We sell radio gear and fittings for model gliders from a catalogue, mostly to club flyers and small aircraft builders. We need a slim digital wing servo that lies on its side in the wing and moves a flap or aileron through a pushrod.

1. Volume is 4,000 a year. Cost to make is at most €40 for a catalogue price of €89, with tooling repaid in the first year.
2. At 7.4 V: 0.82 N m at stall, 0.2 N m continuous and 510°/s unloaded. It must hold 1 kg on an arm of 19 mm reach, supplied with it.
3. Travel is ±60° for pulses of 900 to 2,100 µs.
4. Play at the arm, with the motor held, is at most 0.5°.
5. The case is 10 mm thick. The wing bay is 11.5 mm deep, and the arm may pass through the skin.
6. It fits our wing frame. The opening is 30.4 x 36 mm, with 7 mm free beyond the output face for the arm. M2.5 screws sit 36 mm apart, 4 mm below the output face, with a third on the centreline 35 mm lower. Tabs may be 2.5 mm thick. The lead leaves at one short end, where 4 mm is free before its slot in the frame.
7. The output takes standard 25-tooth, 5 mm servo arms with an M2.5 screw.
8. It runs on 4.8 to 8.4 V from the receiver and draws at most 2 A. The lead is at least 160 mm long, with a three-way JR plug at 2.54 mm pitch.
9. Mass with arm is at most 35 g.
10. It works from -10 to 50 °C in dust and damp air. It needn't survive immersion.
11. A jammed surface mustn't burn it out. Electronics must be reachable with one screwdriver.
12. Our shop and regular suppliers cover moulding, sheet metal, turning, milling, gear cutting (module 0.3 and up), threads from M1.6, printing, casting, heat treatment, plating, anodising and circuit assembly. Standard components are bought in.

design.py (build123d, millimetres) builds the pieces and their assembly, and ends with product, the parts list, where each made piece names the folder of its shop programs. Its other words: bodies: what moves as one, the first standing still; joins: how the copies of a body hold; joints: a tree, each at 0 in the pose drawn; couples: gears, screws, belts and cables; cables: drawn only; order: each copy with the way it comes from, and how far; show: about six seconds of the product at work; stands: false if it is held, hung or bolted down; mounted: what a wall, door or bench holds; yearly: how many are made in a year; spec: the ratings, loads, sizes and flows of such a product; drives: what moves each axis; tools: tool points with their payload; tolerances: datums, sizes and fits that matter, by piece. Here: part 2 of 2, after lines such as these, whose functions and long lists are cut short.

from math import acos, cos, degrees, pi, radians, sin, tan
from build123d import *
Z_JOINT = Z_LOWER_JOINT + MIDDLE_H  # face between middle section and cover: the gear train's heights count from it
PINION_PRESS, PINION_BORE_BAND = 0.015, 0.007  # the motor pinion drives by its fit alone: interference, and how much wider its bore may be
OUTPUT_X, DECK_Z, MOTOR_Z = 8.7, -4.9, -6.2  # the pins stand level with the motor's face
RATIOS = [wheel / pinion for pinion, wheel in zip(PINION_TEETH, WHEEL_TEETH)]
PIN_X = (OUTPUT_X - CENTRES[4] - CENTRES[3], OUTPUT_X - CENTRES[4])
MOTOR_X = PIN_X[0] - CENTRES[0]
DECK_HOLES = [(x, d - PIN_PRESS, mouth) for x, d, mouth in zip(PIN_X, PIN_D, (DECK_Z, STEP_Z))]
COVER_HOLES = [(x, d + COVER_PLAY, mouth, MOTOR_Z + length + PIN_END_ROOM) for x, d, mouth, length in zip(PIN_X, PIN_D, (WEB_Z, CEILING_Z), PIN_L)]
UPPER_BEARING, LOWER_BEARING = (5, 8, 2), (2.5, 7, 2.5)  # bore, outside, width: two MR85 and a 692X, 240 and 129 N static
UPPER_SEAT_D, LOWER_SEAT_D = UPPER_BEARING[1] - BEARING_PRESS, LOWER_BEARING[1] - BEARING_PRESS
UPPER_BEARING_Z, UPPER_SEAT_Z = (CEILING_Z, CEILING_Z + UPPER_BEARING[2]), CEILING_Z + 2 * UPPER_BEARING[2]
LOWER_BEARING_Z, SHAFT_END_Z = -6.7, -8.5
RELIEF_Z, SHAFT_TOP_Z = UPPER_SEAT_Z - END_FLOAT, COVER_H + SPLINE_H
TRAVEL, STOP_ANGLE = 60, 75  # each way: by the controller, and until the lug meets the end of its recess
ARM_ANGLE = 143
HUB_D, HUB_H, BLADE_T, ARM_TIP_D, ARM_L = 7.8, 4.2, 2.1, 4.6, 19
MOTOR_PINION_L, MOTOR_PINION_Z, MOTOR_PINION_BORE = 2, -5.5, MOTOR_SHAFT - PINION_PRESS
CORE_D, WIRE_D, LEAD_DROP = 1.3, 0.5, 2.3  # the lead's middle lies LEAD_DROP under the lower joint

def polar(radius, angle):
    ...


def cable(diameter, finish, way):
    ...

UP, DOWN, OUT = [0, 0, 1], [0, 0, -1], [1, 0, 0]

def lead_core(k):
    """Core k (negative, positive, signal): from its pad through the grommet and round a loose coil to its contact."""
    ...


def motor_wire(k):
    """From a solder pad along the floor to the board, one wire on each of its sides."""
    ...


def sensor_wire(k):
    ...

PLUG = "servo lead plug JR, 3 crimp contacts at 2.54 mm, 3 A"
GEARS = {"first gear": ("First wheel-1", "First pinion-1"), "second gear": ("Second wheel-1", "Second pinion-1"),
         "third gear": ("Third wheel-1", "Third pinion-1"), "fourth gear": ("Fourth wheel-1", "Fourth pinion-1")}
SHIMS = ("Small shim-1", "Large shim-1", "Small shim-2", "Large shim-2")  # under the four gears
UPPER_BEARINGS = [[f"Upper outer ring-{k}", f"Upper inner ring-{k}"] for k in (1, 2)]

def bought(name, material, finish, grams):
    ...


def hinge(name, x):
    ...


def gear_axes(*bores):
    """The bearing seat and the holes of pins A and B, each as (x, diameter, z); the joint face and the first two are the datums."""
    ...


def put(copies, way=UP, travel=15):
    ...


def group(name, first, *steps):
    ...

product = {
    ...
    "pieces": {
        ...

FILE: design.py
        "Plug contact": bought(PLUG, "phosphor bronze, gold plated", "gold", 0.06),
    },
    "bodies": {  # the shaft is a slip fit in the inner rings, which its load turns with it
        "case": ["Middle section-1"],
        "output": ["Output shaft-1", "Arm-1", "Arm screw-1", "Output shim-1", "Upper inner ring-1", "Upper inner ring-2",
                   "Lower inner ring-1", "Potentiometer wiper-1"],
        **{name: list(copies) for name, copies in GEARS.items()},
        "rotor": ["Motor rotor-1", "Motor pinion-1"],
    },
    "joins": [
        *[[wheel, pinion, "glue"] for wheel, pinion in GEARS.values()],  # the stub's teeth drive; the compound takes up their play
        ["Motor pinion-1", "Motor rotor-1", "press"],
        ["Thin pin-1", "Middle section-1", "press"],
        ["Thick pin-1", "Middle section-1", "press"],
        ["Lower outer ring-1", "Middle section-1", "press"],
        *[[outer, "Gear cover-1", "press"] for outer, _ in UPPER_BEARINGS],
        ["Motor-1", "Middle section-1", "glue"],
        ["Insulator-1", "Lower case-1", "glue"],
        *[[f"Label-{k}", section, "glue"] for k in (1, 2) for section in ("Lower case-1", "Middle section-1")],
    ],
    "tolerances": {
        "Middle section": gear_axes((OUTPUT_X, LOWER_SEAT_D, LOWER_BEARING_Z + LOWER_BEARING[2] / 2),
                                    *[(x, diameter, (mouth + MOTOR_Z) / 2) for x, diameter, mouth in DECK_HOLES]),
        "Gear cover": gear_axes((OUTPUT_X, UPPER_SEAT_D, UPPER_BEARING_Z[1]),
                                *[(x, diameter, (mouth + floor) / 2) for x, diameter, mouth, floor in COVER_HOLES]),
        "Motor pinion": {"features": [{"at": [MOTOR_PINION_BORE / 2, 0, MOTOR_PINION_L / 2], "size": [0, PINION_BORE_BAND]}]},
    },
    "joints": [
        {**hinge("output", OUTPUT_X), "range": [-TRAVEL, TRAVEL]},
        hinge("fourth gear", PIN_X[1]), hinge("third gear", PIN_X[0]),
        hinge("second gear", PIN_X[1]), hinge("first gear", PIN_X[0]), hinge("rotor", MOTOR_X),
    ],
    "couples": [
        {"follows": "fourth gear", "drive": "output", "ratio": -RATIOS[4], "between": ["Fourth pinion-1", "Output shaft-1"]},
        {"follows": "third gear", "drive": "fourth gear", "ratio": -RATIOS[3], "between": ["Third pinion-1", "Fourth wheel-1"]},
        {"follows": "second gear", "drive": "third gear", "ratio": -RATIOS[2], "between": ["Second pinion-1", "Third wheel-1"]},
        {"follows": "first gear", "drive": "second gear", "ratio": -RATIOS[1], "between": ["First pinion-1", "Second wheel-1"]},
        {"follows": "rotor", "drive": "first gear", "ratio": -RATIOS[0], "between": ["Motor pinion-1", "First wheel-1"]},
    ],
    # 27500 rpm / 320 gives 515 degrees a second; 4.4 mN m x 320 gives 0.82 N m at stall, at 90% a stage.
    "drives": [{"joint": "output", "by": ["Motor-1", "Motor rotor-1"], "rated": 0.2, "peak": 0.82, "speed": 510, "brake": False}],
    "tools": [{"on": "Arm-1", "at": [OUTPUT_X + polar(ARM_L, ARM_ANGLE)[0], polar(ARM_L, ARM_ANGLE)[1], Z_JOINT + SHAFT_TOP_Z], "payload_kg": 1}],
    # Rails: VIN, 4.8 to 8.4 V (7.4 V nominal), 1.7 A at stall, from the receiver over the red and brown cores (26 AWG) to J1;
    #        3.3 V, 6 mA, from regulator U2 to controller U1 and the potentiometer.
    # Command: 900 to 2100 us pulse over the orange core to J1, then through R1 to a timer input of U1.
    # Motor: MOSFET bridge Q1 to Q4 (5 A and more, level shifters Q5 and Q6) to J2, two wires.
    # Potentiometer: three wires to J3, its wiper to U1's converter; the end test stores the neutral in U1.
    # Torque limit: U1 reads VIN through R6 and R7, and trims the bridge's duty to what 7.4 V gives.
    # It has no brake, fan or stop button: U1 turns the bridge off when the angle shows a stall of a second, or the pulses stop.
    "cables": [
        *[cable(CORE_D, f"{colour} plastic", lead_core(k)) for k, colour in enumerate(("#5e3033", "#d8202a", "#e8951f"))],
        *[cable(WIRE_D, f"{colour} plastic", motor_wire(k)) for k, colour in enumerate(("red", "blue"))],
        *[cable(WIRE_D, f"{colour} plastic", sensor_wire(k)) for k, colour in enumerate(("red", "white", "black"))],
    ],
    "order": [
        {"put": ["Middle section-1"]},
        put(["Lower outer ring-1", "Lower inner ring-1"]),
        put(["Thin pin-1", "Thick pin-1"]),
        group("motor", ["Motor-1", "Motor rotor-1"], put(["Motor pinion-1"])),
        put(["@motor"], DOWN),
        put(["Potentiometer-1", "Potentiometer wiper-1"], DOWN),  # as sold, with its wiper at mid track
        put(["Short screw-1"], DOWN),
        put(["Plug-1", "Plug contact-1", "Plug contact-2", "Plug contact-3"]),  # comes crimped on the lead
        put(["Grommet-1"], DOWN),  # threaded on the lead
        put(["Board-1"], [0, -1, 0]),
        put(["Short screw-2"], [0, -1, 0]),  # then all eight wires are soldered, with both sides of the board in the open
        # Pins, shims and teeth get a synthetic PTFE gear grease (NLGI 1, -40 to 120 C), 0.1 g in all, as the gears go in.
        *[step for shim, (name, (wheel, pinion)) in zip(SHIMS, GEARS.items())
          for step in (put([shim]), group(name, [pinion], put([wheel], DOWN, 5)), put([f"@{name}"]))],
        put(["Output shaft-1"], UP, 20),  # at mid travel, where its flat meets the potentiometer's hub
        put(["Small shim-3", "Large shim-3", "Output shim-1"]),
        group("cover", ["Gear cover-1"], *[put(rings, DOWN) for rings in reversed(UPPER_BEARINGS)]),
        put(["@cover"]),
        group("lower", ["Lower case-1"], put(["Insulator-1"], UP, 20)),
        put(["@lower"], DOWN, 20),  # no wire ends in it: it draws off again for repair
        put([f"Case screw-{k + 1}" for k in range(4)], UP, 25),
        put(["Label-1"], [0, -1, 0], 8),
        put(["Label-2"], [0, 1, 0], 8),
        put(["Arm-1"]),
        put(["Arm screw-1"]),
    ],
    "show": [{"move": {"output": angle}, "seconds": seconds}
             for angle, seconds in ((TRAVEL, 1.2), (-TRAVEL, 2), (0, 1), (TRAVEL / 3, 0.5), (-TRAVEL / 3, 0.8), (0, 0.5))],
    "stands": False,
    "mounted": ["Gear cover-1", "Lower case-1"],  # by the three tabs, in a wing frame
    "spec": {
        "grams": 26.9,
        "volts": 7.4,
        "watts": 12.6,
        "loads": [{"joint": "output", "newton_metres": 0.82}],
    },
}
